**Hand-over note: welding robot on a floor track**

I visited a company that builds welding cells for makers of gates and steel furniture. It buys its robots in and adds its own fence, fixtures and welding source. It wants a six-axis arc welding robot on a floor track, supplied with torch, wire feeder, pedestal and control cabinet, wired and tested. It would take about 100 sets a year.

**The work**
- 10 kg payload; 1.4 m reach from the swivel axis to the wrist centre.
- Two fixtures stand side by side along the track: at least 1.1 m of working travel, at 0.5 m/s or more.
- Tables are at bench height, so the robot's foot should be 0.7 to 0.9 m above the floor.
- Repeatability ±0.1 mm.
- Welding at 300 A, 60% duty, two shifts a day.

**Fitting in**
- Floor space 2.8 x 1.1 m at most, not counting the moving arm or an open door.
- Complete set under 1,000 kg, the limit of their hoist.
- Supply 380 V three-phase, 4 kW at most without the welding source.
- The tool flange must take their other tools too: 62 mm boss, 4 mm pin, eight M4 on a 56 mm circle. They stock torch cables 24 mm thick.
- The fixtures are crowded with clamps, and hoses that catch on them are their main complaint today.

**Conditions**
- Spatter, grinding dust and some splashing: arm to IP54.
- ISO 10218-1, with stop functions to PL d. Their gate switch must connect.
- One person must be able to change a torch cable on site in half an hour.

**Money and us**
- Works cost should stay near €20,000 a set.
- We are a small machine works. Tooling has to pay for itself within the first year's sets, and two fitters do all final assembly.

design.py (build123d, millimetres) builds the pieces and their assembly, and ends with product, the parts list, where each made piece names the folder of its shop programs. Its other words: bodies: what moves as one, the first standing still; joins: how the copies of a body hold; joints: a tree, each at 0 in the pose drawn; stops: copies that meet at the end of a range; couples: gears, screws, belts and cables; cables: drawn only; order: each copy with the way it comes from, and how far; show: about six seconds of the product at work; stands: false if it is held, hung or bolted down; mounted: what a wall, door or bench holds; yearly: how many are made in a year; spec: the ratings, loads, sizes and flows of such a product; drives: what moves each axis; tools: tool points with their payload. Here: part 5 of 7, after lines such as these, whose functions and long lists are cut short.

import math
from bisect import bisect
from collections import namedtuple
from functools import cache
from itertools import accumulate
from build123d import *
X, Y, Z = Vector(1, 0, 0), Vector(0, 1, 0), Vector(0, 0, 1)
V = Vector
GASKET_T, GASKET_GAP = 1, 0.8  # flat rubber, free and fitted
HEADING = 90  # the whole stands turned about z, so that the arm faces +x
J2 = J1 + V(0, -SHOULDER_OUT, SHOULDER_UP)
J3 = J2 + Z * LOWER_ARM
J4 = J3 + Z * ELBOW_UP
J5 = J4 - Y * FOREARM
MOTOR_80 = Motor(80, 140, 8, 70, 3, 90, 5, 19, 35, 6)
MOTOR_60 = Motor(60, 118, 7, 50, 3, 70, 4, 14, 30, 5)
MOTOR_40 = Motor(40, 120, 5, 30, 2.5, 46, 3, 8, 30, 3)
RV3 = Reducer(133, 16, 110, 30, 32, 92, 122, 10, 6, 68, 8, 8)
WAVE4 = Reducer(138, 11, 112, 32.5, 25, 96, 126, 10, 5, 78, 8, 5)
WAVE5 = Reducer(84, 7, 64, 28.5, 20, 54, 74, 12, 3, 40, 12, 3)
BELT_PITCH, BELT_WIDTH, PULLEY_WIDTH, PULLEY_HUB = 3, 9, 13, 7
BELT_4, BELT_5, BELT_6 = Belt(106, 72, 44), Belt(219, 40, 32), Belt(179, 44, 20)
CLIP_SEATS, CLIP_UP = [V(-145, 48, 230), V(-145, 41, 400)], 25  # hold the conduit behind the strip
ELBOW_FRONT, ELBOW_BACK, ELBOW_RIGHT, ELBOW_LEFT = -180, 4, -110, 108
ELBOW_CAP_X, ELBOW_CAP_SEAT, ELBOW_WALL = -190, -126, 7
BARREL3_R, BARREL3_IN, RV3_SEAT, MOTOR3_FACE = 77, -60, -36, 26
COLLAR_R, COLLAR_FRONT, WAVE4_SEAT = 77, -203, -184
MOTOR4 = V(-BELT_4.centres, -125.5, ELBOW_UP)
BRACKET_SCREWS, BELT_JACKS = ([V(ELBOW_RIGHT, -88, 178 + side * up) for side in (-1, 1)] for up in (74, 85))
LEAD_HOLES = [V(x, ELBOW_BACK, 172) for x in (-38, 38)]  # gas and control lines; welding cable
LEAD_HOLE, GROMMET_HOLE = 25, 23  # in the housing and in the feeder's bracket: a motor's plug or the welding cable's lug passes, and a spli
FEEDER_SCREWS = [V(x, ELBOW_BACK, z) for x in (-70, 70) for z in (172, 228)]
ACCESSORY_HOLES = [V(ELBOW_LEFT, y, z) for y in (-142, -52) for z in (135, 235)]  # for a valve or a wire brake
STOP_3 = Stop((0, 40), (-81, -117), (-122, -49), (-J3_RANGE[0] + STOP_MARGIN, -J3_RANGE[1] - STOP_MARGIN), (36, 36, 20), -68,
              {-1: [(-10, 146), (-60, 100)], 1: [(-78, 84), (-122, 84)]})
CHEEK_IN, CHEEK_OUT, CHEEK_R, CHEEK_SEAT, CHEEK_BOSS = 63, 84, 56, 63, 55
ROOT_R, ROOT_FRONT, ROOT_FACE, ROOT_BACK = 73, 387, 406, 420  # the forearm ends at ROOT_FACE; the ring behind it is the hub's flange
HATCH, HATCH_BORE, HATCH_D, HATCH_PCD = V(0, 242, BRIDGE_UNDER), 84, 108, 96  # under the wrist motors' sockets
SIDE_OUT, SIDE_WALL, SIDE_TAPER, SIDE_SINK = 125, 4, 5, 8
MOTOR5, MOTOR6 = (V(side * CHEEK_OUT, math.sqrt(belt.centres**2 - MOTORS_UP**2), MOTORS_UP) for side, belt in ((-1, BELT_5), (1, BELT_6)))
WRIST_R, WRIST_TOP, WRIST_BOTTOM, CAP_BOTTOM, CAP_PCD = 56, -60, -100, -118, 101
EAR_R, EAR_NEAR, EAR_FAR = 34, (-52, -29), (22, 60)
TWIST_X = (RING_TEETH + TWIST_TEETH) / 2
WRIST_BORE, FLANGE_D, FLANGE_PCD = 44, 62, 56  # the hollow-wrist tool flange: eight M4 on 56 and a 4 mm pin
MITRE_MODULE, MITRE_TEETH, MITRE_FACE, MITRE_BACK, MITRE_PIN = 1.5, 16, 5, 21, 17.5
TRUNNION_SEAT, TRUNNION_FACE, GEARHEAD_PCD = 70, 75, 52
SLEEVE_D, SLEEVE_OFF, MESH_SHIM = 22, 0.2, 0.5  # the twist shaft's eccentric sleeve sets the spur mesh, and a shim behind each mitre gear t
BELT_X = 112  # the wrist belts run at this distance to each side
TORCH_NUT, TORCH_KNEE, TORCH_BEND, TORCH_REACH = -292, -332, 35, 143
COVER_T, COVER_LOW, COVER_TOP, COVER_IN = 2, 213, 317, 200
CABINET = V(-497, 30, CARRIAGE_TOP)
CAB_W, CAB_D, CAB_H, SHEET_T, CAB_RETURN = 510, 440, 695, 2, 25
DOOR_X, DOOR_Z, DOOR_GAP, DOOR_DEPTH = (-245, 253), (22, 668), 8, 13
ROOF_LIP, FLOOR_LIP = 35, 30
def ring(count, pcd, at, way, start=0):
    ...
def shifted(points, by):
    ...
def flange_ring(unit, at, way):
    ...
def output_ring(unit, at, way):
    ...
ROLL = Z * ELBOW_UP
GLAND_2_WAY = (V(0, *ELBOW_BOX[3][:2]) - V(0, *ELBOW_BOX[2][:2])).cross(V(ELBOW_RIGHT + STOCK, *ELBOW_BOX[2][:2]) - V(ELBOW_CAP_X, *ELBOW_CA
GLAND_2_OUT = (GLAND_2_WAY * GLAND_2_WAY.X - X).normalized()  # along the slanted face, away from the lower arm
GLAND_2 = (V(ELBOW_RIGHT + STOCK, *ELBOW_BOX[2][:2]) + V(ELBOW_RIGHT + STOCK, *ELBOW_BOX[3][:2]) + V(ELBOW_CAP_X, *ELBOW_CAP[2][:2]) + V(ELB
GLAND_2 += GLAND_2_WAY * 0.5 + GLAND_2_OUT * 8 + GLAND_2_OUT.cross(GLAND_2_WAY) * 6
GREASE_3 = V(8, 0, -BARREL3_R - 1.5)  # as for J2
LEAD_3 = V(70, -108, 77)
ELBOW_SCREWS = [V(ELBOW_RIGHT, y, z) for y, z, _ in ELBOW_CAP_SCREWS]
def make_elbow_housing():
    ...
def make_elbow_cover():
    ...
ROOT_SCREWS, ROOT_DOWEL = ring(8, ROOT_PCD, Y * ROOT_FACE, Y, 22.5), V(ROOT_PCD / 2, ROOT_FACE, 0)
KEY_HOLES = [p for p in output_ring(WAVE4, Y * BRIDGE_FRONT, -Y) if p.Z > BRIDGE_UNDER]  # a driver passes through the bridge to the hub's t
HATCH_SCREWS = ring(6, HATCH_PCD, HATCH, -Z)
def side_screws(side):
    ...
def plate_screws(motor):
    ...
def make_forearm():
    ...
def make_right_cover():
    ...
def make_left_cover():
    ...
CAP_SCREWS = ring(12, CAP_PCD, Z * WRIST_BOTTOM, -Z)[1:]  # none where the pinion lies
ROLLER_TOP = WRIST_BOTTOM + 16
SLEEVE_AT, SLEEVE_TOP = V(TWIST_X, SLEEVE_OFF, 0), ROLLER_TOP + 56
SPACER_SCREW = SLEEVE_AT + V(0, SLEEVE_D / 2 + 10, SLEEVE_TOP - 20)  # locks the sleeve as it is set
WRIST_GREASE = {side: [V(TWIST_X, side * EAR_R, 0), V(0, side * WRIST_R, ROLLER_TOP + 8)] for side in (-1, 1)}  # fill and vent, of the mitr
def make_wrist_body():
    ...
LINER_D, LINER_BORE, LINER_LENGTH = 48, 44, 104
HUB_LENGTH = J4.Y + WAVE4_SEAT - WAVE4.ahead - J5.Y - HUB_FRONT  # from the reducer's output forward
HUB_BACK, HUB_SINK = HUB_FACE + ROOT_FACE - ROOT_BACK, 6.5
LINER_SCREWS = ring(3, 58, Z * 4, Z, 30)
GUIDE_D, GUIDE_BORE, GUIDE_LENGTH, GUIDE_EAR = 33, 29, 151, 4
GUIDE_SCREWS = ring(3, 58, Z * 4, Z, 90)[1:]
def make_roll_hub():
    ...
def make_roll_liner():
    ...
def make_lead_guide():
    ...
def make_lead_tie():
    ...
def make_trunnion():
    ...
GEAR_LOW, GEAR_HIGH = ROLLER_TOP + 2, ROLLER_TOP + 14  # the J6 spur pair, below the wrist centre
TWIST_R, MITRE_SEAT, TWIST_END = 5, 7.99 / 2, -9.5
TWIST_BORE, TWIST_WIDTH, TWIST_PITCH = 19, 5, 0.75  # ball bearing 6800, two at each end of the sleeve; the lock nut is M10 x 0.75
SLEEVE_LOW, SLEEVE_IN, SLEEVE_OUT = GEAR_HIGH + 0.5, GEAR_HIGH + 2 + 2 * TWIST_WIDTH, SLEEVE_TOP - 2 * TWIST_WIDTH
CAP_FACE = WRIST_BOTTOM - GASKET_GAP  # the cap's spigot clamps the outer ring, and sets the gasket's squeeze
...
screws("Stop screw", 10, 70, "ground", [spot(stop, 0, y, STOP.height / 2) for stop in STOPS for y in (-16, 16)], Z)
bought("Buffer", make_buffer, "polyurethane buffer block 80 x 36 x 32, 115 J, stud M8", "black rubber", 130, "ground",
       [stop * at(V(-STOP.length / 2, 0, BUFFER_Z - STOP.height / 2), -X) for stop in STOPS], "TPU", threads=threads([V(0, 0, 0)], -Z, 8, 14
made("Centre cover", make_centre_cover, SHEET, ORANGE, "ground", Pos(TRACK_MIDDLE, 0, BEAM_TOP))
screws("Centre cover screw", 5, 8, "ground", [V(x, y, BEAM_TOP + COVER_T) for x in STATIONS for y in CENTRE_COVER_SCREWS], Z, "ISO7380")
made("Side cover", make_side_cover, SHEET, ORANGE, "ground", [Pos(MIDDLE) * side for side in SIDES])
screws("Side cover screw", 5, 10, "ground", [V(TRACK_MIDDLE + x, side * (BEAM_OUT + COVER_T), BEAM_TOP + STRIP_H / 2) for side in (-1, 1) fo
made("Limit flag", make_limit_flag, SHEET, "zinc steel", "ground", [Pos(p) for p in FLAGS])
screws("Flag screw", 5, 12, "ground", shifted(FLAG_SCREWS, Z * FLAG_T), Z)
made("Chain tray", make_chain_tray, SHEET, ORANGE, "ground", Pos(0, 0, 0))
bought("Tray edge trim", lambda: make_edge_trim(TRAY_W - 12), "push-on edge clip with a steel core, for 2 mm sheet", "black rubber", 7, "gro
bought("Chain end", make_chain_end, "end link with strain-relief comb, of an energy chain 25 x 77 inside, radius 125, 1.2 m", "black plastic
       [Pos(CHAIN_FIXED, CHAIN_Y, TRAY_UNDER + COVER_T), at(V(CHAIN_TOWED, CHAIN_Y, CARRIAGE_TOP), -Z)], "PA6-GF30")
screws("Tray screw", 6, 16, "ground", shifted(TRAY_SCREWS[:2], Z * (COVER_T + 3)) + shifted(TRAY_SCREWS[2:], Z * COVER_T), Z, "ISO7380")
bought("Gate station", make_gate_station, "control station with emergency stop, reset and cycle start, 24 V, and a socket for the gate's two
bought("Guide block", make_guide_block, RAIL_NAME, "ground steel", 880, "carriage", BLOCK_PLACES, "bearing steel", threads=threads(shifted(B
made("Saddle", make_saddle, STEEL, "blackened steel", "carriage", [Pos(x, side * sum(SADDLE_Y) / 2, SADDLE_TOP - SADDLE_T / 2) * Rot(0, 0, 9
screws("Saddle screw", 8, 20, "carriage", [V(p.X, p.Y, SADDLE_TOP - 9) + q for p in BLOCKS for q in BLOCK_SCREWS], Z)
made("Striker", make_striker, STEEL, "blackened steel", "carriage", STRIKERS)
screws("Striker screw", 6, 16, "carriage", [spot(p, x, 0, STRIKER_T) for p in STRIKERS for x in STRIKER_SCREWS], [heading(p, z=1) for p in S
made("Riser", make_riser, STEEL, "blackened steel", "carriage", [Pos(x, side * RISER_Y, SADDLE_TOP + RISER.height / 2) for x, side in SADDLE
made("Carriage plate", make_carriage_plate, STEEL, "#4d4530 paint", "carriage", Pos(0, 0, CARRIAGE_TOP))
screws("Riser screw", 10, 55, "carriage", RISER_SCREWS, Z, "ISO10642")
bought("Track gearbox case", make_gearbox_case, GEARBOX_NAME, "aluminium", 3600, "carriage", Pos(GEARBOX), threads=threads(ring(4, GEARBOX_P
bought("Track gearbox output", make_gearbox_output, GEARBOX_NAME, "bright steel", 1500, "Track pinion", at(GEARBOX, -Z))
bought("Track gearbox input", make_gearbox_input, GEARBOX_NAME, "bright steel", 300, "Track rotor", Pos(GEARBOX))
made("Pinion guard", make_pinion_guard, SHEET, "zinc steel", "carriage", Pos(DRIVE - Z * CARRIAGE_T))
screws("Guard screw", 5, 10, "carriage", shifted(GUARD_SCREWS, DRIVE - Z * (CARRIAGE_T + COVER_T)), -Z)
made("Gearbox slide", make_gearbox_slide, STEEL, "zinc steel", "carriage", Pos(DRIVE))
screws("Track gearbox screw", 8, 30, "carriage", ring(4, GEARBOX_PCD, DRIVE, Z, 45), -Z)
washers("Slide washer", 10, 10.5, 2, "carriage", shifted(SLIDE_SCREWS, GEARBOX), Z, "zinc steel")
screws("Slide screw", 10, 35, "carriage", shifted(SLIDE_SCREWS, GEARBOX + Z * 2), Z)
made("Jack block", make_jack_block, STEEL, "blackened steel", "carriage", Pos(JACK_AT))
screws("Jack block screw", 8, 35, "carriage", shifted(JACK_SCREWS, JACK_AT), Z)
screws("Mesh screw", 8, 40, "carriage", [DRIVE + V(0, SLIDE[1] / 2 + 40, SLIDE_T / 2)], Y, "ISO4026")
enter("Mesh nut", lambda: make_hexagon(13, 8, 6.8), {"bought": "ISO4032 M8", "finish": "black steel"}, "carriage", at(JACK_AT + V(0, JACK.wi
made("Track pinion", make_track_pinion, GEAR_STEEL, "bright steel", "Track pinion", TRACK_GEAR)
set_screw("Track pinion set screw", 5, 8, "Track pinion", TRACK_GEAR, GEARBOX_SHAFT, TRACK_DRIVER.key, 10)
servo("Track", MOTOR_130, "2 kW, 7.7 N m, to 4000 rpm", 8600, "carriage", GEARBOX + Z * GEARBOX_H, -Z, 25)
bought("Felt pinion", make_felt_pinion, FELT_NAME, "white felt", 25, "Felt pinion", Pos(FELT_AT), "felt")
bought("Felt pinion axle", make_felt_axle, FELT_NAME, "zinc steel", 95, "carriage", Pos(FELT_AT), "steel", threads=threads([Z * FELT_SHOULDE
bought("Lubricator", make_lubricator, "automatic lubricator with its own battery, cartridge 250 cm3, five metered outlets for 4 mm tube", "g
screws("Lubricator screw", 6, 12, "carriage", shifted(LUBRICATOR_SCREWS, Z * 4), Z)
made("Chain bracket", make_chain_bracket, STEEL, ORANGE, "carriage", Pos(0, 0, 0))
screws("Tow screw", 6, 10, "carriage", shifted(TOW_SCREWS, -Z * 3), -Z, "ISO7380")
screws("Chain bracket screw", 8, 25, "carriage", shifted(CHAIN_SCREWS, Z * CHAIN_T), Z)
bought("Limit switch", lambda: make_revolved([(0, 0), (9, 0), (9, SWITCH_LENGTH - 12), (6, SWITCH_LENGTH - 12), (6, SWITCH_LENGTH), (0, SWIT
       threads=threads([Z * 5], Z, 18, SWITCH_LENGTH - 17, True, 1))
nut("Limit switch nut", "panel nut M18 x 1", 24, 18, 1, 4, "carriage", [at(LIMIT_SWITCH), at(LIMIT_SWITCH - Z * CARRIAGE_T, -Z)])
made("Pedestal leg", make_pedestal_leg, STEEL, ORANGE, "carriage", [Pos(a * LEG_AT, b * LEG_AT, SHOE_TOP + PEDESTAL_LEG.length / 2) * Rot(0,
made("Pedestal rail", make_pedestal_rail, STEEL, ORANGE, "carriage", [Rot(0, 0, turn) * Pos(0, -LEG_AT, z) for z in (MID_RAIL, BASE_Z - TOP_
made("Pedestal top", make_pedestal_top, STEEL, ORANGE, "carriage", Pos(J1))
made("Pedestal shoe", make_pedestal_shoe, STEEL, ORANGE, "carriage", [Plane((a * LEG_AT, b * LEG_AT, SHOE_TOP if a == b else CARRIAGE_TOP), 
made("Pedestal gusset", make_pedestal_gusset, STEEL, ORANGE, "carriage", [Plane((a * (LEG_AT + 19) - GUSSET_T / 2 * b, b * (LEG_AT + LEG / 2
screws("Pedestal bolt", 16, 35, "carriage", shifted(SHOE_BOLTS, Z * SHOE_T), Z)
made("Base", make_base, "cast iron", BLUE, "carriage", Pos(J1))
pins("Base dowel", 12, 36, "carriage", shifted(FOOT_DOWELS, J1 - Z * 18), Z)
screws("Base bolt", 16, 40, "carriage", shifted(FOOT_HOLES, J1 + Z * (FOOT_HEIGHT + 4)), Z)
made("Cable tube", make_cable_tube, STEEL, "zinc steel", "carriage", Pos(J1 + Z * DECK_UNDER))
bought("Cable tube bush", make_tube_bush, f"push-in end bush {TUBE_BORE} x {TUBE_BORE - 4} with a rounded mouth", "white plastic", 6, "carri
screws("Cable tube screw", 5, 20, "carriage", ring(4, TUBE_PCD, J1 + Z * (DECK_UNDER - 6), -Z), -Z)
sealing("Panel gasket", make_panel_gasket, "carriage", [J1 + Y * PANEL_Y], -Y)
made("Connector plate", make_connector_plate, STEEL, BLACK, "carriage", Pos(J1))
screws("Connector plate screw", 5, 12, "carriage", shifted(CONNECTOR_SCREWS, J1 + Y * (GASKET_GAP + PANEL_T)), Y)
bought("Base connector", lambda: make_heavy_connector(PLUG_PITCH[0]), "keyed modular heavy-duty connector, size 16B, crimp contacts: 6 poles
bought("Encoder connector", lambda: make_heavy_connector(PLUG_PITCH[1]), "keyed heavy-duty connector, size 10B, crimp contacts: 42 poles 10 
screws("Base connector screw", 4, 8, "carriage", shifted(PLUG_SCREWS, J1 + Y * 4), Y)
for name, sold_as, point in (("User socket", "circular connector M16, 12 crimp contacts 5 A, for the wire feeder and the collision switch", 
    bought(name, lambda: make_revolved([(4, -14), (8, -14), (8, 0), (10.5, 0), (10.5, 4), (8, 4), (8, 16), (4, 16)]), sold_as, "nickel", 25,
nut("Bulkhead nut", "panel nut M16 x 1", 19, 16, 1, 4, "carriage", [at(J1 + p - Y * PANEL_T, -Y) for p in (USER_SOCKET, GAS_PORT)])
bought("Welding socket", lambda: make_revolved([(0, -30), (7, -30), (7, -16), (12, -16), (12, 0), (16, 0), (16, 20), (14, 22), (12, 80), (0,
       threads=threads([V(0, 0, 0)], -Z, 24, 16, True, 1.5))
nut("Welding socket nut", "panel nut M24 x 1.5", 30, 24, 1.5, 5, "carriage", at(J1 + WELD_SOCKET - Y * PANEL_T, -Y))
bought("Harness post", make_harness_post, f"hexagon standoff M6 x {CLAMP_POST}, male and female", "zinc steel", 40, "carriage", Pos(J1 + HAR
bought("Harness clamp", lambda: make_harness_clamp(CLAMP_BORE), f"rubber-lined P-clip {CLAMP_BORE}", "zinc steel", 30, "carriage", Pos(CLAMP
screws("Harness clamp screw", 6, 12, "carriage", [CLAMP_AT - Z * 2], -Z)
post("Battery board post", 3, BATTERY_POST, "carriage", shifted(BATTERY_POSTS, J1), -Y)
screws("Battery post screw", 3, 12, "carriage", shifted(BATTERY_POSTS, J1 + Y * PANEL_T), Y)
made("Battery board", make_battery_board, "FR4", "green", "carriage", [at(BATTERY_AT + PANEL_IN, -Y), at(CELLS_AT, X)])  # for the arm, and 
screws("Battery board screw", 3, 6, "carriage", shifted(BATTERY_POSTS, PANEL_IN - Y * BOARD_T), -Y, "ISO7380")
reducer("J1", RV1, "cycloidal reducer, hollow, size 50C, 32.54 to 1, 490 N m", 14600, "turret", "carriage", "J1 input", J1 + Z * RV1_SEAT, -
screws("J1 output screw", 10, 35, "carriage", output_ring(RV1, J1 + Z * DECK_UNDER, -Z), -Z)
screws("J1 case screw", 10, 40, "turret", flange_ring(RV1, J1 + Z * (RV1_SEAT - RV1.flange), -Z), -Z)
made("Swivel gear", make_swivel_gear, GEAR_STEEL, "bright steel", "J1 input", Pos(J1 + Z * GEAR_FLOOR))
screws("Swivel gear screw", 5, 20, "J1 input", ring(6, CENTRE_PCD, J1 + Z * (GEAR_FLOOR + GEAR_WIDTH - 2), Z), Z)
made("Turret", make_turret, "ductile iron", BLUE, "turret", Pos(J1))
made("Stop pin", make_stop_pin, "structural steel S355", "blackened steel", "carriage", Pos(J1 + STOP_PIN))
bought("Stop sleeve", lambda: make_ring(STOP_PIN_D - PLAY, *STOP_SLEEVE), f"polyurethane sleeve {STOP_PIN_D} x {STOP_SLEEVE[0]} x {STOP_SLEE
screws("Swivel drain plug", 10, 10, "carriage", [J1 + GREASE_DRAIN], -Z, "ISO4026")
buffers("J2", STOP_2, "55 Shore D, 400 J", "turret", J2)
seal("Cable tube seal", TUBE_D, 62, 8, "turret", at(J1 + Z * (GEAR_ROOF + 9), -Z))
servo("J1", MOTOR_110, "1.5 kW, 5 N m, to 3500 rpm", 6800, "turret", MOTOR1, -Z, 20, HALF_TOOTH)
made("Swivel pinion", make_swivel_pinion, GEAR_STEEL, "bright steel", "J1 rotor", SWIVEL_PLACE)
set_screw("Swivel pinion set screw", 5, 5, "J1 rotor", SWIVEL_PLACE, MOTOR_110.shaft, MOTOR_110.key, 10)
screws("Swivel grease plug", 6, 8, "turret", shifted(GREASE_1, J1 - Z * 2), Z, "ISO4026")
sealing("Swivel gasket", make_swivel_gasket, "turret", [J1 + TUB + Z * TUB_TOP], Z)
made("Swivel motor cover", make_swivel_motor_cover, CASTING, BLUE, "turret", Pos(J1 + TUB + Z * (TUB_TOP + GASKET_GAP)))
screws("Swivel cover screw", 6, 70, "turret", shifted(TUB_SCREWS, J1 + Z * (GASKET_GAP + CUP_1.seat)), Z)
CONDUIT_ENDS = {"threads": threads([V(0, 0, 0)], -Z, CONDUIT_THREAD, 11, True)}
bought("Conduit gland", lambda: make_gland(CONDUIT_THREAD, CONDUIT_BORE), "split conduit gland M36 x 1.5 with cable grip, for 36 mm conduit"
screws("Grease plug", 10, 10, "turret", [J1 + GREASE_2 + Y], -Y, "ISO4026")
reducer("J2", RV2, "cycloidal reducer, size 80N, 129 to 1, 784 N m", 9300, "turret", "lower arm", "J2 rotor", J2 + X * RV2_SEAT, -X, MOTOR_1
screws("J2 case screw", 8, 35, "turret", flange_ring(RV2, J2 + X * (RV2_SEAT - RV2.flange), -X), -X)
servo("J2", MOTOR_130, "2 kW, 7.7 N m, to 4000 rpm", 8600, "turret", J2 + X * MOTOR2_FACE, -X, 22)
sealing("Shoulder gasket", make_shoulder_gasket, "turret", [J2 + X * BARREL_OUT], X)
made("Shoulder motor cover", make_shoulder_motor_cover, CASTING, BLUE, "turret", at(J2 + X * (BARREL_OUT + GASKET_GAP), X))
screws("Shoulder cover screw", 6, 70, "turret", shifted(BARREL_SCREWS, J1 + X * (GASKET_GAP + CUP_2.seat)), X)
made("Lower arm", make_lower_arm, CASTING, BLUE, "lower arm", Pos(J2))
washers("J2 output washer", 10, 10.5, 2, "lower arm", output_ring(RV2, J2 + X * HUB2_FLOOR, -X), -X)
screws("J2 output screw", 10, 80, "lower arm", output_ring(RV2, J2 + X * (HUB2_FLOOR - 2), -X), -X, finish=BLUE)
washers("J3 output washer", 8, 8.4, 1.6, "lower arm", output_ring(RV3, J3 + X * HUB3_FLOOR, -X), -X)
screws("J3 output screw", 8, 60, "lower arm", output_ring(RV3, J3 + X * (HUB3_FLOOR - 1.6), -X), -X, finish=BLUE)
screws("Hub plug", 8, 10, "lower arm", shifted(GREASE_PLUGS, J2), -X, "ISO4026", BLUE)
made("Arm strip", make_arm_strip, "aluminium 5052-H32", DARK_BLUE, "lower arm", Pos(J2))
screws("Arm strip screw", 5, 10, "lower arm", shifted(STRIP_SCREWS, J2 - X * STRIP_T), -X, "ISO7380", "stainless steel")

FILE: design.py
bought("Conduit clip", make_conduit_clip, "conduit clip 36, one screw", "black plastic", 9, "lower arm", [at(J2 + p, -X) for p in CLIP_SEATS], "PA6")
screws("Conduit clip screw", 5, 12, "lower arm", shifted(CLIP_SEATS, J2 - X * 4), -X, "ISO7380")

# Elbow, J3 and J4
made("Elbow housing", make_elbow_housing, CASTING, BLUE, "elbow", Pos(J3))
reducer("J3", RV3, "cycloidal reducer, size 25N, 126 to 1, 245 N m", 3800, "elbow", "lower arm", "J3 rotor", J3 + X * RV3_SEAT, -X, MOTOR_80)
screws("J3 case screw", 6, 30, "elbow", flange_ring(RV3, J3 + X * (RV3_SEAT - RV3.flange), -X), -X)
servo("J3", MOTOR_80, "750 W, 2.39 N m, to 5000 rpm", 3100, "elbow", J3 + X * MOTOR3_FACE, -X, 20, sockets=180)
bought("Lead bush", lambda: make_bush(LEAD_HOLE, 13, 7.5), f"split snap-in rubber cable bush {LEAD_HOLE} x 13", "black rubber", 7, "elbow", at(J3 + LEAD_3 + Z * 1.5, -Z), "rubber NBR")
screws("Elbow grease plug", 8, 8, "elbow", [J3 + GREASE_3 + Z], -Z, "ISO4026")
buffers("J3", STOP_3, "55 Shore D, 85 J", "elbow", J3)
screws("Accessory plug", 8, 8, "elbow", shifted(ACCESSORY_HOLES, J3), X, "ISO4026", BLUE)
reducer("J4", WAVE4, "strain wave reducer, large-bore hollow unit 32, 50 to 1, 76 N m, bore 50", 3600, "elbow", "forearm", "J4 input", J4 + Y * WAVE4_SEAT, -Y)
screws("J4 case screw", 5, 20, "elbow", flange_ring(WAVE4, J4 + Y * (WAVE4_SEAT - WAVE4.flange), -Y), -Y)
servo("J4", MOTOR_60, "400 W, 1.27 N m, to 6000 rpm", 1500, "elbow", J3 + MOTOR4, -Y, 12)
belt_drive("J4", BELT_4, "elbow", J4 + Y * (WAVE4_SEAT - INPUTS[WAVE4].back + PULLEY_WIDTH / 2), -X, -Y, MOTOR_60, Y, unit=WAVE4, hub_out=True)
made("Roll motor bracket", make_roll_motor_bracket, STEEL, "zinc steel", "elbow", Pos(J3))
bought("Belt shim", make_slotted_shim, "slotted shim pack 18 x 14 for M6, 6 thick, leaves from 0.05", "bright steel", 7, "elbow", [at(J3 + p, -X) for p in BRACKET_SCREWS], "stainless steel 304")
screws("Belt jack screw", 4, 12, "elbow", shifted(BELT_JACKS, J3 - X * 12), -X, "ISO4026")
screws("Roll bracket screw", 6, 20, "elbow", shifted(BRACKET_SCREWS, J3 - X * (SHIM + BRACKET_T)), -X)
ROLL_CLAMP = Plane(ROLL_POST + X * ROLL_POST_LENGTH, Y, -X).location
post("Roll lead post", 6, ROLL_POST_LENGTH, "elbow", [J3 + ROLL_POST], X)
screws("Roll post screw", 6, 16, "elbow", [J3 + ROLL_POST - X * BRACKET_T], -X)
bought("Roll lead clamp", lambda: make_harness_clamp(ROLL_CLAMP_BORE), f"rubber-lined P-clip {ROLL_CLAMP_BORE}", "zinc steel", 12, "elbow", Pos(J3) * ROLL_CLAMP, "steel")
screws("Roll clamp screw", 6, 12, "elbow", [J3 + spot(ROLL_CLAMP, z=-2)], X)
sealing("Elbow gasket", make_elbow_gasket, "elbow", [J3 + X * (ELBOW_RIGHT - GASKET_GAP)], X)
made("Elbow cover", make_elbow_cover, CASTING, BLUE, "elbow", Pos(J3 - X * GASKET_GAP))
BEND_PLACE = Plane(GLAND_2 - X * GASKET_GAP, GLAND_2_OUT, GLAND_2_WAY).location  # turned outward, it keeps the conduit off the lower arm over all of J3's range
bought("Conduit bend", make_conduit_bend, "split conduit fitting M36 x 1.5, 45 degrees, swivelling, for 36 mm conduit", "white plastic", 60, "elbow", Pos(J3) * BEND_PLACE, "PA6", **CONDUIT_ENDS)
screws("Elbow cover screw", 5, 25, "elbow", shifted(ELBOW_SCREWS, J3 + X * (ELBOW_CAP_SEAT - ELBOW_RIGHT - GASKET_GAP)), -X)
made("Feeder bracket", make_feeder_bracket, STEEL, "zinc steel", "elbow", Pos(J3))
screws("Feeder bracket screw", 6, 16, "elbow", shifted(FEEDER_SCREWS, J3 + Y * FEEDER_T), Y)
bought("Torch cable bush", lambda: make_bush(50, EURO_D + 0.5, FEEDER_T), "snap-in rubber cable bush 50 x 38", "black rubber", 14, "elbow", at(J4 + Y * (ELBOW_BACK + FEEDER_T), Y), "rubber NBR")
bought("Feeder lead bush", lambda: make_bush(GROMMET_HOLE, 16, FEEDER_T), f"split snap-in rubber cable bush {GROMMET_HOLE} x 16", "black rubber", 4, "elbow", [at(J3 + p + Y * FEEDER_T, Y) for p in LEAD_HOLES], "rubber NBR")
FEEDER_NAME = "robot wire feeder, four rolls, 24 V 80 W, insulated case, gas valve, Euro socket"
bought("Wire feeder", make_feeder_case, FEEDER_NAME, "black plastic", 4600, "elbow", Pos(J3), "PA6-GF30", threads=threads(FEEDER_HANGERS, -Z, 6, 16) + threads([FEEDER_GAS], X, 12, 12, pitch=1) + threads([FEEDER_INLET], -Y, 10, 10, pitch=1)
       + threads([ROLL + Y * EURO_FACE], Y, EURO_THREAD, 12, True, 2))
bought("Wire feeder fitting", make_feeder_fitting, FEEDER_NAME, "brass", 90, "elbow", Pos(J3), "brass", threads=threads([FEEDER_GAS], X, 12, 10, True, 1))
bought("Wire feeder inlet", make_feeder_inlet, FEEDER_NAME, "white plastic", 12, "elbow", Pos(J3), "PA6", threads=threads([FEEDER_INLET], -Y, 10, 8, True, 1))
bought("Wire feeder stud", lambda: make_revolved([(0, 0), (6, 0), (6, 24), (0, 24)]), FEEDER_NAME, "brass", 23, "elbow", at(J3 + FEEDER_STUD, X), "brass")
washers("Feeder washer", 6, 6.4, 1.6, "elbow", shifted(FEEDER_HANGERS, J3 + Z * FEEDER_T), Z, "zinc steel")
screws("Feeder screw", 6, 20, "elbow", shifted(FEEDER_HANGERS, J3 + Z * (FEEDER_T + 1.6)), Z)
bought("Euro plug", make_torch_plug, "Euro central plug of the torch cable", "black plastic", 260, "elbow", Pos(J3), "PA6-GF30", threads=threads([ROLL + Y * EURO_FACE], Y, EURO_THREAD, EURO_NUT[1] - EURO_FACE, pitch=2))

# Forearm, J5 and the J6 drive
ROLL_PLACE = at(J4 + Y * (WAVE4_SEAT - WAVE4.ahead), -Y)
made("Roll hub", make_roll_hub, ALUMINIUM, BLUE, "forearm", ROLL_PLACE)
screws("Roll hub screw", 5, 20, "forearm", output_ring(WAVE4, spot(ROLL_PLACE, z=HUB_LENGTH - HUB_SINK), -Y), -Y)
pins("Roll dowel", 5, 16, "forearm", [spot(ROLL_PLACE, WAVE4.out_pcd / 2, 0, -6)], -Y)
made("Roll liner", make_roll_liner, "acetal (POM)", "white plastic", "forearm", ROLL_PLACE * Pos(0, 0, HUB_LENGTH))
screws("Roll liner screw", 3, 12, "forearm", [spot(ROLL_PLACE, p.X, p.Y, HUB_LENGTH + p.Z) for p in LINER_SCREWS], -Y)
made("Lead guide", make_lead_guide, "PA12", "white plastic", "forearm", ROLL_PLACE * Pos(0, 0, HUB_LENGTH))
screws("Lead guide screw", 3, 16, "forearm", [spot(ROLL_PLACE, p.X, p.Y, HUB_LENGTH + p.Z + GUIDE_EAR) for p in GUIDE_SCREWS], -Y)
bought("Lead tie", make_lead_tie, "cable tie 3.6 x 150", "black plastic", 0.7, "forearm", ROLL_PLACE * Pos(0, 0, HUB_LENGTH - LINER_LENGTH - 6), "PA6", flexible=True)
made("Forearm", make_forearm, CASTING, BLUE, "forearm", Pos(J5))
screws("Forearm screw", 6, 20, "forearm", shifted(ROOT_SCREWS, J5 + Y * (ROOT_BACK - ROOT_FACE - HUB_SINK)), Y)
pins("Forearm dowel", 6, 20, "forearm", [J5 + ROOT_DOWEL - Y * 8], Y)
screws("Key hole plug", 10, 10, "forearm", shifted(KEY_HOLES, J5), -Y, "ISO4026", BLUE)
sealing("Hatch gasket", make_hatch_gasket, "forearm", [J5 + HATCH - Z * GASKET_GAP], Z)
made("Hatch", make_hatch, "aluminium 5052-H32", BLUE, "forearm", Pos(J5 + HATCH - Z * (GASKET_GAP + COVER_T)))
screws("Hatch screw", 4, 10, "forearm", shifted(HATCH_SCREWS, J5 - Z * (GASKET_GAP + COVER_T)), -Z, "ISO7380")
WAVE5_AT = J5 - X * (CHEEK_SEAT + WAVE5.flange)
reducer("J5", WAVE5, "strain wave reducer, flanged unit of size 17 with hollow input, 100 to 1, 24 N m, peak 54", 1000, "forearm", "wrist", "J5 input", WAVE5_AT, X)
screws("J5 case screw", 3, 16, "forearm", flange_ring(WAVE5, WAVE5_AT, -X), -X)
servo("J5", MOTOR_40, "150 W, 0.48 N m, to 6000 rpm", 750, "forearm", J5 + MOTOR5, -X, 8)
servo("J6", MOTOR_40, "150 W, 0.48 N m, to 6000 rpm", 750, "forearm", J5 + MOTOR6, X, 8, sockets=180)
made("Wrist motor plate", make_wrist_motor_plate, STEEL, "zinc steel", "forearm", [at(J5 + MOTOR5, -X), at(J5 + MOTOR6, X)])
screws("J5 plate screw", 4, 10, "forearm", shifted(plate_screws(MOTOR5), J5 - X * BRACKET_T), -X)
screws("J6 plate screw", 4, 10, "forearm", shifted(plate_screws(MOTOR6), J5 + X * BRACKET_T), X)
belt_drive("J5", BELT_5, "forearm", J5 - X * BELT_X, V(0, MOTOR5.Y, MOTOR5.Z), -X, MOTOR_40, -X, 5, WAVE5)
belt_drive("J6", BELT_6, "forearm", J5 + X * BELT_X, V(0, MOTOR6.Y, MOTOR6.Z), X, MOTOR_40, X)
made("Trunnion", make_trunnion, "steel C45", "bright steel", "forearm", at(J5 + X * TRUNNION_SEAT, -X))
screws("Trunnion screw", 3, 12, "forearm", flange_ring(WAVE5, J5 + X * TRUNNION_FACE, X)[::2], X)
GEARHEAD, GEARHEAD_NAME, APEX, HALF_MITRE = J5 + X * (TRUNNION_FACE + MESH_SHIM), "precision planetary gearbox 42, flanged, 5 to 1, 9 N m, backlash 3 arcmin, input shaft 8", J5 + X * TWIST_X, 180 / MITRE_TEETH
MITRE_NAME = "mitre gear, module 1.5, 16 teeth, hardened and ground, matched pair, bore 8 H6"
bought("Gearhead shim", make_gearhead_shim, "laminated shim 30 x 62, 0.5 thick, peels by 0.01", "bright steel", 8, "forearm", at(J5 + X * TRUNNION_FACE, X), "stainless steel 304")
bought("J6 gearhead case", make_gearhead_case, GEARHEAD_NAME, "grey steel", 190, "forearm", at(GEARHEAD, -X))
bought("J6 gearhead output", make_gearhead_output, GEARHEAD_NAME, "bright steel", 70, "J6 mitre", at(GEARHEAD, -X, -HALF_MITRE))
bought("J6 gearhead input", make_gearhead_input, GEARHEAD_NAME, "bright steel", 25, "J6 input", at(GEARHEAD, X))
screws("J6 gearhead screw", 4, 12, "forearm", ring(4, GEARHEAD_PCD, GEARHEAD + X * 4, X, 45), X)
bought("Driving mitre gear", make_mitre_gear, MITRE_NAME, "bright steel", 18, "J6 mitre", at(APEX, X, HALF_MITRE), GEAR_STEEL)
pins("Driving mitre pin", 3, 16, "J6 mitre", [spot(at(APEX, X, HALF_MITRE), -8, 0, MITRE_PIN)], heading(at(APEX, X, HALF_MITRE), x=1))
sealing("Side gasket", make_side_gasket, "forearm", [J5 - X * (CHEEK_OUT + GASKET_GAP), J5 + X * CHEEK_OUT], X)
made("Right cover", make_right_cover, CASTING, BLUE, "forearm", Pos(J5 - X * GASKET_GAP))
made("Left cover", make_left_cover, CASTING, BLUE, "forearm", Pos(J5 + X * GASKET_GAP))
for name, side in (("Right", -1), ("Left", 1)):
    screws(f"{name} cover screw", 4, 40, "forearm", shifted(side_screws(side), J5 + X * side * (GASKET_GAP + SIDE_OUT - CHEEK_OUT - SIDE_SINK)), X * side, finish=BLUE)

# Wrist, J6 and torch
made("Wrist body", make_wrist_body, CASTING, BLUE, "wrist", Pos(J5))
screws("J5 output screw", 3, 25, "wrist", output_ring(WAVE5, J5 + X * EAR_NEAR[1], X), X)
bearing("J5 bearing", "thin section bearing 40 x 52 x 7, radial, sealed, 3.4 kN", 40, 52, 7, 33, "forearm", "wrist", at(J5 + X * EAR_FAR[1], -X))
bought("Mitre room cap", lambda: make_revolved([(0, 0), (23.5, 0), (23.5, 3.5), (22, 3.5), (22, 1.5), (0, 1.5)]), "end cap seal 47 x 3.5, NBR", "black rubber", 8, "wrist", at(J5 + X * EAR_FAR[0], X), "rubber NBR")
bought("Driven mitre gear", make_mitre_gear, MITRE_NAME, "bright steel", 18, "J6 shaft", at(APEX, -Z), GEAR_STEEL)
pins("Driven mitre pin", 3, 16, "J6 shaft", [APEX + V(-8, 0, -MITRE_PIN)], X)
made("Twist shaft", make_twist_shaft, GEAR_STEEL, "bright steel", "J6 shaft", Pos(APEX))
PARTS["Twist shaft"].spec["threads"] = threads([Z * -MITRE_BACK], -Z, 2 * TWIST_R, -MITRE_BACK - SLEEVE_TOP, True, TWIST_PITCH)
made("Twist sleeve", make_twist_sleeve, "steel C45", "bright steel", "wrist", Pos(APEX))
bought("Sleeve shim", lambda: make_ring(18, SLEEVE_D - 0.2, MESH_SHIM), "shim ring 18 x 22, 0.5 thick, in steps of 0.01", "bright steel", 0.5, "wrist", Pos(J5 + SLEEVE_AT + Z * SLEEVE_TOP), "spring steel")

# At the rated 15 N m the upper pair carries 530 N of its 2.8 kN, which is 24000 h at 100 rpm; at the peak 840 N of its static 1.7 kN.
bearing("Twist bearing", "ball bearing 6800, 10 x 19 x 5, 1.72 kN", 2 * TWIST_R, TWIST_BORE, TWIST_WIDTH, 5, "J6 shaft", "wrist", [Pos(APEX + Z * (z + k * TWIST_WIDTH)) for z in (GEAR_HIGH + 2, SLEEVE_OUT) for k in (0, 1)])
made("Bearing spacer", make_bearing_spacer, "steel C45", "bright steel", "J6 shaft", Pos(APEX))
bought("Twist nut", make_lock_nut, "slotted lock nut M10 x 0.75, 16 x 4", "black steel", 3, "J6 shaft", Pos(APEX + Z * SLEEVE_TOP), "steel", threads=threads([V(0, 0, 0)], Z, 2 * TWIST_R, 4, pitch=TWIST_PITCH))
screws("Wrist grease plug", 5, 6, "wrist", [J5 + p - Y * side / 2 for side, ports in WRIST_GREASE.items() for p in ports], [Y * side for side, ports in WRIST_GREASE.items() for _ in ports], "ISO4026", BLUE)
screws("Spacer screw", 5, 10, "wrist", [J5 + SPACER_SCREW], Y, "ISO4026")
seal("Ring gear seal", 50, 58, 4, "wrist", at(J5 + Z * (ROLLER_TOP + 20), -Z))
made("Ring gear", make_ring_gear, NITRIDING_STEEL, "bright steel", "tool", Pos(J5))
bearing("J6 bearing", "crossed roller ring RB6013, preloaded, 60 x 90 x 13", 60, 90, 13, 300, "tool", "wrist", at(J5 + Z * ROLLER_TOP, -Z))
made("Tool flange", make_tool_flange, "alloy steel 42CrMo4", "bright steel", "tool", Pos(J5))
screws("Tool flange screw", 3, 25, "tool", shifted(FLANGE_SCREWS, J5 + Z * 12), -Z)
made("Flange liner", make_flange_liner, "acetal (POM)", "white plastic", "tool", Pos(J5))
sealing("Cap gasket", make_cap_gasket, "wrist", [J5 + Z * CAP_FACE], Z)
made("Wrist cap", make_wrist_cap, ALUMINIUM, BLUE, "wrist", Pos(J5))
seal("Flange seal", FLANGE_D, 78, 7, "wrist", at(J5 + Z * (CAP_BOTTOM + 5)))
screws("Wrist cap screw", 4, 16, "wrist", shifted(CAP_SCREWS, J5 - Z * 10), -Z)
pins("Tool pin", 4, 12, "tool", shifted(TOOL_PIN, J5 + Z * 5), -Z)
made("Torch insulator", make_torch_insulator, "acetal (POM)", "white plastic", "tool", Pos(J5))
screws("Insulator screw", 4, 16, "tool", shifted(TOOL_SCREWS, J5 - Z * 10), -Z)
bought("Insulator insert", lambda: make_ring(4, 8, 8), "key-locking threaded insert M4, outside M8, 8 long", "stainless steel", 2, "tool", [Pos(J5 + p) for p in TORCH_SCREWS], "stainless steel 303",
       threads=threads([V(0, 0, 0)], Z, 4, 8) + threads([V(0, 0, 0)], Z, 8, 8, True))
pins("Insulator pin", 4, 12, "tool", shifted(TORCH_PIN, J5 + Z * 6), -Z)
TORCH_NAME, TORCH_TIP = "robot MIG torch 350 A, air-cooled, 35 degree neck, with collision sensor", at(J5 + NOZZLE, TORCH_WAY)
bought("Torch sensor", make_torch_sensor, TORCH_NAME, "aluminium", 520, "tool", Pos(J5), "aluminium 6061")
bought("Torch boot", lambda: make_revolved([(0, -254), (15, -254), (21, -248), (21, -232), (0, -232)]), TORCH_NAME, "black rubber", 60, "tool", Pos(J5), "PA6")
bought("Torch nut", make_torch_nut, TORCH_NAME, "brass", 230, "tool", Pos(J5), "brass")
bought("Torch neck", make_torch_neck, TORCH_NAME, "black plastic", 210, "tool", Pos(J5), "copper")
bought("Torch nozzle", lambda: make_revolved([(0, 0), (9.5, 0), (9.5, 12), (8, 14), (8, 60), (6.5, TORCH_REACH - 60), (5.5, TORCH_REACH - 60), (6.5, 40), (0, 40)]), TORCH_NAME, "nickel", 70, "tool", TORCH_TIP, "copper")
bought("Torch contact tip", lambda: make_revolved([(0, 40), (4, 40), (3, TORCH_REACH - 62), (0.6, TORCH_REACH - 61), (0.6, TORCH_REACH - 45), (0, TORCH_REACH - 45)]), TORCH_NAME, "copper", 12, "tool", TORCH_TIP, "copper")
screws("Torch screw", 4, 16, "tool", shifted(TORCH_SCREWS, J5 - Z * 8), -Z)

# Cabinet
NECK_22 = threads([V(0, 0, 0)], -Z, 22, 14, True, 1.5)
for name, make, finish in (("Cabinet shell", make_cabinet_shell, BLACK), ("Cabinet roof", make_cabinet_roof, BLACK), ("Cabinet floor", make_cabinet_floor, BLACK), ("Cabinet door", make_cabinet_door, ORANGE), ("Chassis plate", make_chassis_plate, "zinc steel")):
    made(name, make, SHEET, finish, "door" if "door" in name else "carriage", Pos(CABINET))
screws("Cabinet bolt", 10, 20, "carriage", shifted(CABINET_BOLTS, CABINET + Z * SHEET_T), Z)
SEAL_LENGTH = CAB_H - ROOF_LIP - FLOOR_LIP  # the door's edges sink a third of the way into the foam
bought("Door side seal", lambda: make_foam_strip(SEAL_LENGTH, 8, 1.5 * DOOR_GAP), "self-adhesive foam strip 8 x 12", "black foam", 6, "carriage", [at(CABINET + V(x, CAB_FRONT, FLOOR_LIP + SEAL_LENGTH / 2), -Y, 90) for x in (DOOR_X[0] + 3.8, DOOR_X[1] - 4)], "foam")
bought("Door lip seal", lambda: make_foam_strip(DOOR_X[1] - DOOR_X[0], 8, 1.5 * (DOOR_GAP - 2 * SHEET_T)), "self-adhesive foam strip 8 x 6", "black foam", 2.5, "carriage",
       [at(CABINET + V(sum(DOOR_X) / 2, CAB_FRONT - 2 * SHEET_T, z), -Y) for z in (DOOR_Z[0] + 3, DOOR_Z[1] - 3)], "foam")
for name, make, grams, owner in (("Hinge socket", make_hinge_socket, 36, "carriage"), ("Hinge sleeve", make_hinge_sleeve, 26, "door"), ("Hinge pin", make_hinge_pin, 15, "carriage")):
    bought(name, make, "weld-on hinge 12 x 80 with drive-in pin", BLACK, grams, owner, [Pos(CABINET + p) for p in HINGES], "mild steel")
bought("Lock case", make_lock_case, "quarter-turn cabinet lock with handle and detent", "chrome", 90, "door", at(CABINET + LOCK, -Y), "zinc", threads=NECK_22)
bought("Lock handle", make_lock_handle, "quarter-turn cabinet lock with handle and detent", "chrome", 70, "lock", at(CABINET + LOCK, -Y), "zinc", threads=threads([Z * (-TONGUE - 2.8)], Z, 5, 11))
bought("Lock tongue", make_lock_tongue, "lock tongue 32 long with ramps, square 8", "zinc steel", 21, "lock", at(CABINET + LOCK + Y * (TONGUE + 3), -Y), "steel")
screws("Lock tongue screw", 5, 10, "lock", [CABINET + LOCK + Y * (TONGUE + 3)], Y, "ISO7380")
bought("Lock nut", lambda: make_hexagon(27, 22, 5), "panel nut M22 x 1.5", "zinc steel", 8, "door", at(CABINET + LOCK + Y * SHEET_T, Y), "steel", threads=threads([V(0, 0, 0)], Z, 22, 5, pitch=1.5))
post("Chassis post", 6, 15, "carriage", shifted(CHASSIS_POSTS, CABINET - Y * SHEET_T), -Y)
screws("Chassis post screw", 6, 8, "carriage", shifted(CHASSIS_POSTS, CABINET), Y, "ISO7380")
screws("Chassis screw", 6, 12, "carriage", [CABINET + V(p.X, CHASSIS_Y - CHASSIS_T, p.Z) for p in CHASSIS_POSTS], -Y)
for name, unit, sold_as, finish, grams in (("Servo drive", SERVO_DRIVE, "AC servo drive, three-phase 220 V, to 12 A and 36 A peak, EtherCAT, two-channel safe torque off, with braking resistor and dynamic brake", "dark grey plastic", 1500),
                                           ("Motion controller", CONTROLLER, "robot controller, 6 + 2 axes, 24 V 30 W, 22 inputs and outputs, 0-10 V welding outputs", "aluminium", 1100),
                                           ("Power supply", SUPPLY, "enclosed power supply 220 V to 24 V 10 A", "aluminium", 900), ("Contactor", CONTACTOR, "contactor 4 x 25 A, coil 24 V with varistor, mirror contact", "grey plastic", 400),
                                           ("Line filter", LINE_FILTER, "mains filter, three-phase, with a transformer-protective breaker set to 6.1 A", "aluminium", 900),
                                           ("Drive breaker", DRIVE_BREAKER, "circuit breaker, three poles, C 10 A", "light grey plastic", 350), ("Supply breaker", SUPPLY_BREAKER, "circuit breaker, two poles, C 6 A", "light grey plastic", 230),
                                           ("Safety controller", SAFETY, "safety controller, PL e, 24 V 8 W, 20 pulse-tested inputs, 4 safe outputs 2 A with delay, monitored reset and contactor feedback", "yellow plastic", 450)):
    bought(name, lambda unit=unit: make_cabinet_unit(unit), sold_as, finish, grams, "carriage", [at(CABINET + V(x, CHASSIS_Y - CHASSIS_T, z), -Y) for x, z in unit.spots], "steel")
bought("Transformer", make_transformer, "isolating transformer 380 to 220 V, three-phase, star point brought out, 4 kVA", "grey steel", 38000, "carriage", Pos(CABINET + TRANSFORMER_AT), "steel")
screws("Transformer bolt", 8, 20, "carriage", shifted(TRANSFORMER_FEET, CABINET + TRANSFORMER_AT + Z * 4), Z)
# Earth: a bar on the chassis, and points for one wire each: the carriage's by a screw, and by welded studs those of shell, door, track frame (two) and chain tray
bought("Earth bar", make_earth_bar, f"brass earth bar, {EARTH_BAR_WAYS} ways with a screw each, to 10 mm2", "brass", 100, "carriage", at(CABINET + EARTH, -Y), "brass")
screws("Earth bar screw", 5, 20, "carriage", shifted(EARTH_SCREWS, CABINET - Y * EARTH_BAR_H), -Y, finish="zinc steel")
EARTHS = [at(CARRIAGE_EARTH, Z, -90), at(CABINET + SHELL_EARTH + X, X), at(CABINET + DOOR_EARTH + Y, Y, 180), *(at(p + Z, Z, turn) for p, turn in zip(TRACK_EARTHS, (-90, 90))), at(TRAY_EARTH - Y, -Y, -90)]
EARTH_BODIES = ["carriage"] * 2 + ["door"] + ["ground"] * 3
bought("Earth stud", lambda: make_revolved([(0, -1), (6.5, -1), (6.5, 0), (2.5, 0), (2.5, 9), (0, 9)]), "earth stud M5 x 10 with wide flange, for stud welding", "copper", 2, EARTH_BODIES[1:], EARTHS[1:], "mild steel", threads=threads([Z * 0.5], Z, 5, 8.5, True))
bought("Earth washer", lambda: make_ring(5.3, 10, 0.8), "serrated lock washer DIN 6798 M5", "zinc steel", 0.35, EARTH_BODIES, EARTHS, "spring steel")
bought("Earth lug", make_earth_lug, "bare earth lug M5 for 2.5 mm2", "tin", 2, EARTH_BODIES, [p * Pos(0, 0, 0.8) for p in EARTHS], "copper")
screws("Earth screw", 5, 8, "carriage", [spot(EARTHS[0], z=1.6)], Z, finish="zinc steel")
enter("Earth nut", lambda: make_hexagon(8, 5, 4.7), {"bought": "ISO4032 M5", "finish": "zinc steel"}, EARTH_BODIES[1:], [p * Pos(0, 0, 1.6) for p in EARTHS[1:]])
screws("Unit screw", 5, 8, "carriage", shifted(UNIT_SCREWS, CABINET - Y * 2), -Y)
post("Relay board post", 3, POST, "carriage", shifted(RELAY_POSTS + RELAY_STAYS, CABINET + X * SHEET_T), X)
screws("Relay post screw", 3, 6, "carriage", shifted(RELAY_POSTS + RELAY_STAYS, CABINET), -X, "ISO7380", "stainless steel")
RELAY_AT = at(CABINET + RELAY_MIDDLE + X * (SHEET_T + POST), X)
made("Relay board", make_relay_board, "FR4", "green", "carriage", RELAY_AT)
post("Relay board middle post", 3, POST, "carriage", [spot(RELAY_AT, p.X, p.Y) for p in RELAY_PROPS], -X)
screws("Relay middle screw", 3, 6, "carriage", [spot(RELAY_AT, p.X, p.Y, BOARD_T) for p in RELAY_PROPS], X, "ISO7380")
screws("Relay board screw", 3, 6, "carriage", shifted(RELAY_POSTS + RELAY_STAYS, CABINET + X * (SHEET_T + POST + BOARD_T)), X, "ISO7380")
post("Track battery post", 3, POST, "carriage", shifted(CELL_POSTS, CABINET + X * SHEET_T), X)
screws("Track battery post screw", 3, 6, "carriage", shifted(CELL_POSTS, CABINET), -X, "ISO7380")
screws("Track battery screw", 3, 6, "carriage", shifted(CELL_POSTS, CABINET + X * (SHEET_T + POST + BOARD_T)), X, "ISO7380")
STOP_NAME, ISOLATOR_NAME = "emergency stop button 22 mm, 40 mm mushroom, twist release", "rotary isolator 3 x 25 A, red on yellow, 22 mm mounting"
bought("Stop button collar", lambda: make_revolved([(0, -14), (11, -14), (11, 0), (17, 0), (15, 20), (0, 20)]), STOP_NAME, "yellow plastic", 20, "carriage", at(CABINET + STOP_BUTTON, -X), "PA6", threads=NECK_22)
bought("Stop button head", lambda: make_revolved([(0, 20), (10, 20), (10, 28), (20, 30), (20, 44, 8), (0, 44)]), STOP_NAME, "red plastic", 15, "carriage", at(CABINET + STOP_BUTTON, -X), "PA6")
bought("Legend plate", make_legend_plate, "legend plate for two 22 mm devices", "aluminium", 5, "carriage", at(CABINET + (KEY_SWITCH + RELEASE_BUTTON) / 2, -X), "aluminium 5052-H32")
bought("Mode key", make_key_switch, "key selector switch 22 mm, three positions: automatic, teach, brake release", "chrome", 45, "carriage", at(CABINET + KEY_SWITCH - X * LEGEND_T, -X), "zinc", threads=NECK_22)
bought("Panel button", lambda: make_revolved(BUTTON), "push button 22 mm, metal bezel, hold to release a brake", "chrome", 35, "carriage", at(CABINET + RELEASE_BUTTON - X * LEGEND_T, -X), "zinc", threads=NECK_22)
bought("Contact block", lambda: make_contact_block(30, 40), "contact block 22 mm, two channels, 240 V 3 A", "grey plastic", 30, "carriage", [at(CABINET + p, -X) for p in (STOP_BUTTON, RELEASE_BUTTON)], "PA6", threads=threads([Z * -SHEET_T], -Z, 22, 14, pitch=1.5))
bought("Key block", lambda: make_contact_block(36, 40), "contact block 22 mm, three separate contacts, one closed in each position of the key, 240 V 3 A", "grey plastic", 45, "carriage", at(CABINET + KEY_SWITCH, -X), "PA6", threads=threads([Z * -SHEET_T], -Z, 22, 14, pitch=1.5))
bought("Isolator plate", make_isolator_plate, ISOLATOR_NAME, "yellow plastic", 45, "carriage", at(CABINET + ISOLATOR, -X), "PA6", threads=NECK_22)
bought("Isolator knob", make_isolator_knob, ISOLATOR_NAME, "red plastic", 25, "carriage", at(CABINET + ISOLATOR, -X), "PA6")
bought("Isolator block", lambda: make_contact_block(54, 44), "switch block 3 x 25 A for a 22 mm isolator", "grey plastic", 120, "carriage", at(CABINET + ISOLATOR, -X), "PA6", threads=threads([Z * -SHEET_T], -Z, 22, 14, pitch=1.5))
bought("Fan", make_fan, "fan 120 x 38, 24 V 6 W", "black plastic", 280, "carriage", at(CABINET + FAN + X * SHEET_T, X), "PBT-GF30", threads=threads(ring(4, FAN_PCD, V(0, 0, 0), Z, 45), Z, 4, 12))
VENTS = [at(CABINET + FAN, -X), at(CABINET + OUTLET, X)]
bought("Fan grille", make_fan_grille, "filter grille for a 120 mm fan", "dark grey plastic", 60, "carriage", VENTS, "ABS")
bought("Filter mat", lambda: make_revolved([(0, 0), (MAT_D / 2, 0), (MAT_D / 2, MAT_T), (0, MAT_T)]), "open-cell filter mat G3 for a 120 mm fan grille, flame-retardant", "dark grey foam", 2, "carriage", VENTS, "foam")
screws("Fan screw", 4, 20, "carriage", shifted(FAN_SCREWS, CABINET - X * GRILLE_T), -X, "ISO7380")
screws("Outlet screw", 4, 16, "carriage", shifted(OUTLET_SCREWS, CABINET + X * GRILLE_T), X, "ISO7380")
enter("Outlet nut", lambda: make_hexagon(7, 4, 3.2), {"bought": "ISO4032 M4", "finish": "zinc steel"}, "carriage", [at(CABINET + p - X * SHEET_T, -X) for p in OUTLET_SCREWS])
bought("Cabinet gland", lambda: make_gland(32, 27), "cable gland M32 x 1.5, its sealing insert holed for each cable", "black plastic", 35, "carriage", [at(CABINET + p, Y) for p in CAB_GLANDS], "PA6", threads=threads([V(0, 0, 0)], -Z, 32, 11, True))
bought("Gland nut", lambda: make_hexagon(40, 32, 6), "lock nut M32 x 1.5 for a cable gland", "black plastic", 6, "carriage", [at(CABINET + p - Y * SHEET_T, -Y) for p in CAB_GLANDS], "PA6", threads=threads([V(0, 0, 0)], Z, 32, 6))
bought("Signal lamp", make_lamp, "signal tower lamp 50 mm, three colours, 24 V 2 W, folding foot", "white plastic", 260, "carriage", Pos(CABINET + LAMP), "PC")
screws("Lamp screw", 4, 16, "carriage", shifted(LAMP_SCREWS, CABINET + Z * 8), Z, "ISO7380", "stainless steel")
enter("Lamp nut", lambda: make_hexagon(7, 4, 5), {"bought": "ISO10511 M4", "finish": "zinc steel"}, "carriage", [at(CABINET + p - Z * SHEET_T, -Z) for p in LAMP_SCREWS])
screws("Roof screw", 6, 10, "carriage", [CABINET + ROOF_SCREW], Z, "ISO7380", "stainless steel")
enter("Roof nut", lambda: make_hexagon(10, 6, 5.2), {"bought": "ISO4032 M6", "finish": "zinc steel"}, "carriage", at(CABINET + ROOF_SCREW - Z * SHEET_T, -Z))
PENDANT_NAME = "teach pendant, 8 inch screen, emergency stop, reset and three-position enabling switch, 24 V"
for name, make, finish, grams in (("Pendant back", make_pendant_back, "black plastic", 600), ("Pendant front", make_pendant_front, "#e0304e plastic", 350), ("Pendant face", make_pendant_face, "light grey plastic", 350)):
    bought(name, make, PENDANT_NAME, finish, grams, "carriage", Pos(PENDANT), "PC-ABS")

def placed(name):
    """The copies of a piece, each where it sits."""
    shape = PARTS[name].make()
    return [Rot(0, 0, HEADING) * place * shape for place in PARTS[name].places]


if __name__ == "__main__":
    assembly = Compound(children=[
        *placed("Beam"),  # Beam
        *placed("Cross member"),  # Cross member
        *placed("End plate"),  # End plate
        *placed("Foot plate"),  # Foot plate
        *placed("Foot gusset"),  # Foot gusset
        *placed("Rail strip"),  # Rail strip
        *placed("Rack bed"),  # Rack bed
        *placed("Tray arm"),  # Tray arm
        *placed("Levelling foot"),  # Levelling foot
        *placed("Levelling nut"),  # Levelling nut
        *placed("Rail"),  # Rail
        *placed("Rail screw"),  # Rail screw
        *placed("Rack"),  # Rack
        *placed("Rack screw"),  # Rack screw
        *placed("Rack cover"),  # Rack cover
        *placed("Rack cover screw"),  # Rack cover screw
        *placed("Stop block"),  # Stop block
        *placed("Stop screw"),  # Stop screw
        *placed("Buffer"),  # Buffer
        *placed("Centre cover"),  # Centre cover
        *placed("Centre cover screw"),  # Centre cover screw
        *placed("Side cover"),  # Side cover
        *placed("Side cover screw"),  # Side cover screw
        *placed("Limit flag"),  # Limit flag
        *placed("Flag screw"),  # Flag screw
        *placed("Chain tray"),  # Chain tray
        *placed("Tray edge trim"),  # Tray edge trim
        *placed("Chain end"),  # Chain end
        *placed("Tray screw"),  # Tray screw
        *placed("Gate station"),  # Gate station
        *placed("Guide block"),  # Guide block
        *placed("Saddle"),  # Saddle
        *placed("Saddle screw"),  # Saddle screw
        *placed("Striker"),  # Striker
        *placed("Striker screw"),  # Striker screw
        *placed("Riser"),  # Riser
        *placed("Carriage plate"),  # Carriage plate
        *placed("Riser screw"),  # Riser screw
        *placed("Track gearbox case"),  # Track gearbox case
        *placed("Track gearbox output"),  # Track gearbox output
        *placed("Track gearbox input"),  # Track gearbox input
        *placed("Pinion guard"),  # Pinion guard
        *placed("Guard screw"),  # Guard screw
        *placed("Gearbox slide"),  # Gearbox slide
        *placed("Track gearbox screw"),  # Track gearbox screw
        *placed("Slide washer"),  # Slide washer
        *placed("Slide screw"),  # Slide screw
        *placed("Jack block"),  # Jack block
        *placed("Jack block screw"),  # Jack block screw
        *placed("Mesh screw"),  # Mesh screw
        *placed("Mesh nut"),  # Mesh nut
        *placed("Track pinion"),  # Track pinion
        *placed("Track pinion set screw"),  # Track pinion set screw
        *placed("Track motor stator"),  # Track motor stator
        *placed("Track motor rotor"),  # Track motor rotor
        *placed("Track motor brake"),  # Track motor brake
        *placed("Track motor encoder"),  # Track motor encoder
        *placed("Track motor screw"),  # Track motor screw
        *placed("Felt pinion"),  # Felt pinion
        *placed("Felt pinion axle"),  # Felt pinion axle
        *placed("Lubricator"),  # Lubricator
        *placed("Lubricator screw"),  # Lubricator screw
        *placed("Chain bracket"),  # Chain bracket
        *placed("Tow screw"),  # Tow screw
        *placed("Chain bracket screw"),  # Chain bracket screw
        *placed("Limit switch"),  # Limit switch
        *placed("Limit switch nut"),  # Limit switch nut
        *placed("Pedestal leg"),  # Pedestal leg
        *placed("Pedestal rail"),  # Pedestal rail
        *placed("Pedestal top"),  # Pedestal top
        *placed("Pedestal shoe"),  # Pedestal shoe
        *placed("Pedestal gusset"),  # Pedestal gusset
        *placed("Pedestal bolt"),  # Pedestal bolt
        *placed("Base"),  # Base
        *placed("Base dowel"),  # Base dowel
        *placed("Base bolt"),  # Base bolt
        *placed("Cable tube"),  # Cable tube
        *placed("Cable tube bush"),  # Cable tube bush
        *placed("Cable tube screw"),  # Cable tube screw
        *placed("Panel gasket"),  # Panel gasket
        *placed("Connector plate"),  # Connector plate
        *placed("Connector plate screw"),  # Connector plate screw
        *placed("Base connector"),  # Base connector
        *placed("Encoder connector"),  # Encoder connector
        *placed("Base connector screw"),  # Base connector screw
        *placed("User socket"),  # User socket
        *placed("Gas port"),  # Gas port
        *placed("Bulkhead nut"),  # Bulkhead nut
        *placed("Welding socket"),  # Welding socket
        *placed("Welding socket nut"),  # Welding socket nut
        *placed("Harness post"),  # Harness post
        *placed("Harness clamp"),  # Harness clamp
        *placed("Harness clamp screw"),  # Harness clamp screw
        *placed("Battery board post"),  # Battery board post
        *placed("Battery post screw"),  # Battery post screw
        *placed("Battery board"),  # Battery board
        *placed("Battery board screw"),  # Battery board screw
        *placed("J1 reducer case"),  # J1 reducer case
        *placed("J1 reducer bearing"),  # J1 reducer bearing
        *placed("J1 reducer seal"),  # J1 reducer seal
        *placed("J1 reducer output"),  # J1 reducer output
        *placed("J1 reducer input"),  # J1 reducer input
        *placed("J1 output screw"),  # J1 output screw
        *placed("J1 case screw"),  # J1 case screw
        *placed("Swivel gear"),  # Swivel gear
        *placed("Swivel gear screw"),  # Swivel gear screw
        *placed("Turret"),  # Turret
        *placed("Stop pin"),  # Stop pin
        *placed("Stop sleeve"),  # Stop sleeve
        *placed("Swivel drain plug"),  # Swivel drain plug
        *placed("J2 buffer"),  # J2 buffer
        *placed("J2 buffer screw"),  # J2 buffer screw
        *placed("Cable tube seal"),  # Cable tube seal
        *placed("J1 motor stator"),  # J1 motor stator
        *placed("J1 motor rotor"),  # J1 motor rotor
        *placed("J1 motor brake"),  # J1 motor brake
        *placed("J1 motor encoder"),  # J1 motor encoder
        *placed("J1 motor screw"),  # J1 motor screw
        *placed("Swivel pinion"),  # Swivel pinion
        *placed("Swivel pinion set screw"),  # Swivel pinion set screw
        *placed("Swivel grease plug"),  # Swivel grease plug
        *placed("Swivel gasket"),  # Swivel gasket
        *placed("Swivel motor cover"),  # Swivel motor cover
        *placed("Swivel cover screw"),  # Swivel cover screw
        *placed("Conduit gland"),  # Conduit gland
        *placed("Grease plug"),  # Grease plug
        *placed("J2 reducer case"),  # J2 reducer case
        *placed("J2 reducer bearing"),  # J2 reducer bearing
        *placed("J2 reducer seal"),  # J2 reducer seal
        *placed("J2 reducer output"),  # J2 reducer output
        *placed("J2 reducer input"),  # J2 reducer input
        *placed("J2 case screw"),  # J2 case screw
        *placed("J2 motor stator"),  # J2 motor stator
        *placed("J2 motor rotor"),  # J2 motor rotor
        *placed("J2 motor brake"),  # J2 motor brake
        *placed("J2 motor encoder"),  # J2 motor encoder
        *placed("J2 motor screw"),  # J2 motor screw
        *placed("Shoulder gasket"),  # Shoulder gasket
        *placed("Shoulder motor cover"),  # Shoulder motor cover
        *placed("Shoulder cover screw"),  # Shoulder cover screw
        *placed("Lower arm"),  # Lower arm
        *placed("J2 output washer"),  # J2 output washer
        *placed("J2 output screw"),  # J2 output screw
        *placed("J3 output washer"),  # J3 output washer
        *placed("J3 output screw"),  # J3 output screw
        *placed("Hub plug"),  # Hub plug
        *placed("Arm strip"),  # Arm strip
        *placed("Arm strip screw"),  # Arm strip screw
        *placed("Conduit clip"),  # Conduit clip
        *placed("Conduit clip screw"),  # Conduit clip screw
        *placed("Elbow housing"),  # Elbow housing
        *placed("J3 reducer case"),  # J3 reducer case
        *placed("J3 reducer bearing"),  # J3 reducer bearing
        *placed("J3 reducer seal"),  # J3 reducer seal
        *placed("J3 reducer output"),  # J3 reducer output
        *placed("J3 reducer input"),  # J3 reducer input
        *placed("J3 case screw"),  # J3 case screw
        *placed("J3 motor stator"),  # J3 motor stator
        *placed("J3 motor rotor"),  # J3 motor rotor
        *placed("J3 motor brake"),  # J3 motor brake
        *placed("J3 motor encoder"),  # J3 motor encoder
        *placed("J3 motor screw"),  # J3 motor screw
        *placed("Lead bush"),  # Lead bush
        *placed("Elbow grease plug"),  # Elbow grease plug
        *placed("J3 buffer"),  # J3 buffer
        *placed("J3 buffer screw"),  # J3 buffer screw
        *placed("Accessory plug"),  # Accessory plug
        *placed("J4 reducer case"),  # J4 reducer case
        *placed("J4 reducer bearing"),  # J4 reducer bearing
        *placed("J4 reducer seal"),  # J4 reducer seal
        *placed("J4 reducer output"),  # J4 reducer output
        *placed("J4 reducer input"),  # J4 reducer input
        *placed("J4 case screw"),  # J4 case screw
        *placed("J4 motor stator"),  # J4 motor stator
        *placed("J4 motor rotor"),  # J4 motor rotor
        *placed("J4 motor brake"),  # J4 motor brake
        *placed("J4 motor encoder"),  # J4 motor encoder
        *placed("J4 motor screw"),  # J4 motor screw
        *placed("J4 belt"),  # J4 belt
        *placed("J4 motor pulley"),  # J4 motor pulley
        *placed("J4 motor pulley set screw"),  # J4 motor pulley set screw
        *placed("J4 pulley"),  # J4 pulley
        *placed("J4 pulley screw"),  # J4 pulley screw
        *placed("Roll motor bracket"),  # Roll motor bracket
        *placed("Belt shim"),  # Belt shim
        *placed("Belt jack screw"),  # Belt jack screw
        *placed("Roll bracket screw"),  # Roll bracket screw
        *placed("Roll lead post"),  # Roll lead post
        *placed("Roll post screw"),  # Roll post screw
        *placed("Roll lead clamp"),  # Roll lead clamp
        *placed("Roll clamp screw"),  # Roll clamp screw
        *placed("Elbow gasket"),  # Elbow gasket
        *placed("Elbow cover"),  # Elbow cover
        *placed("Conduit bend"),  # Conduit bend
        *placed("Elbow cover screw"),  # Elbow cover screw
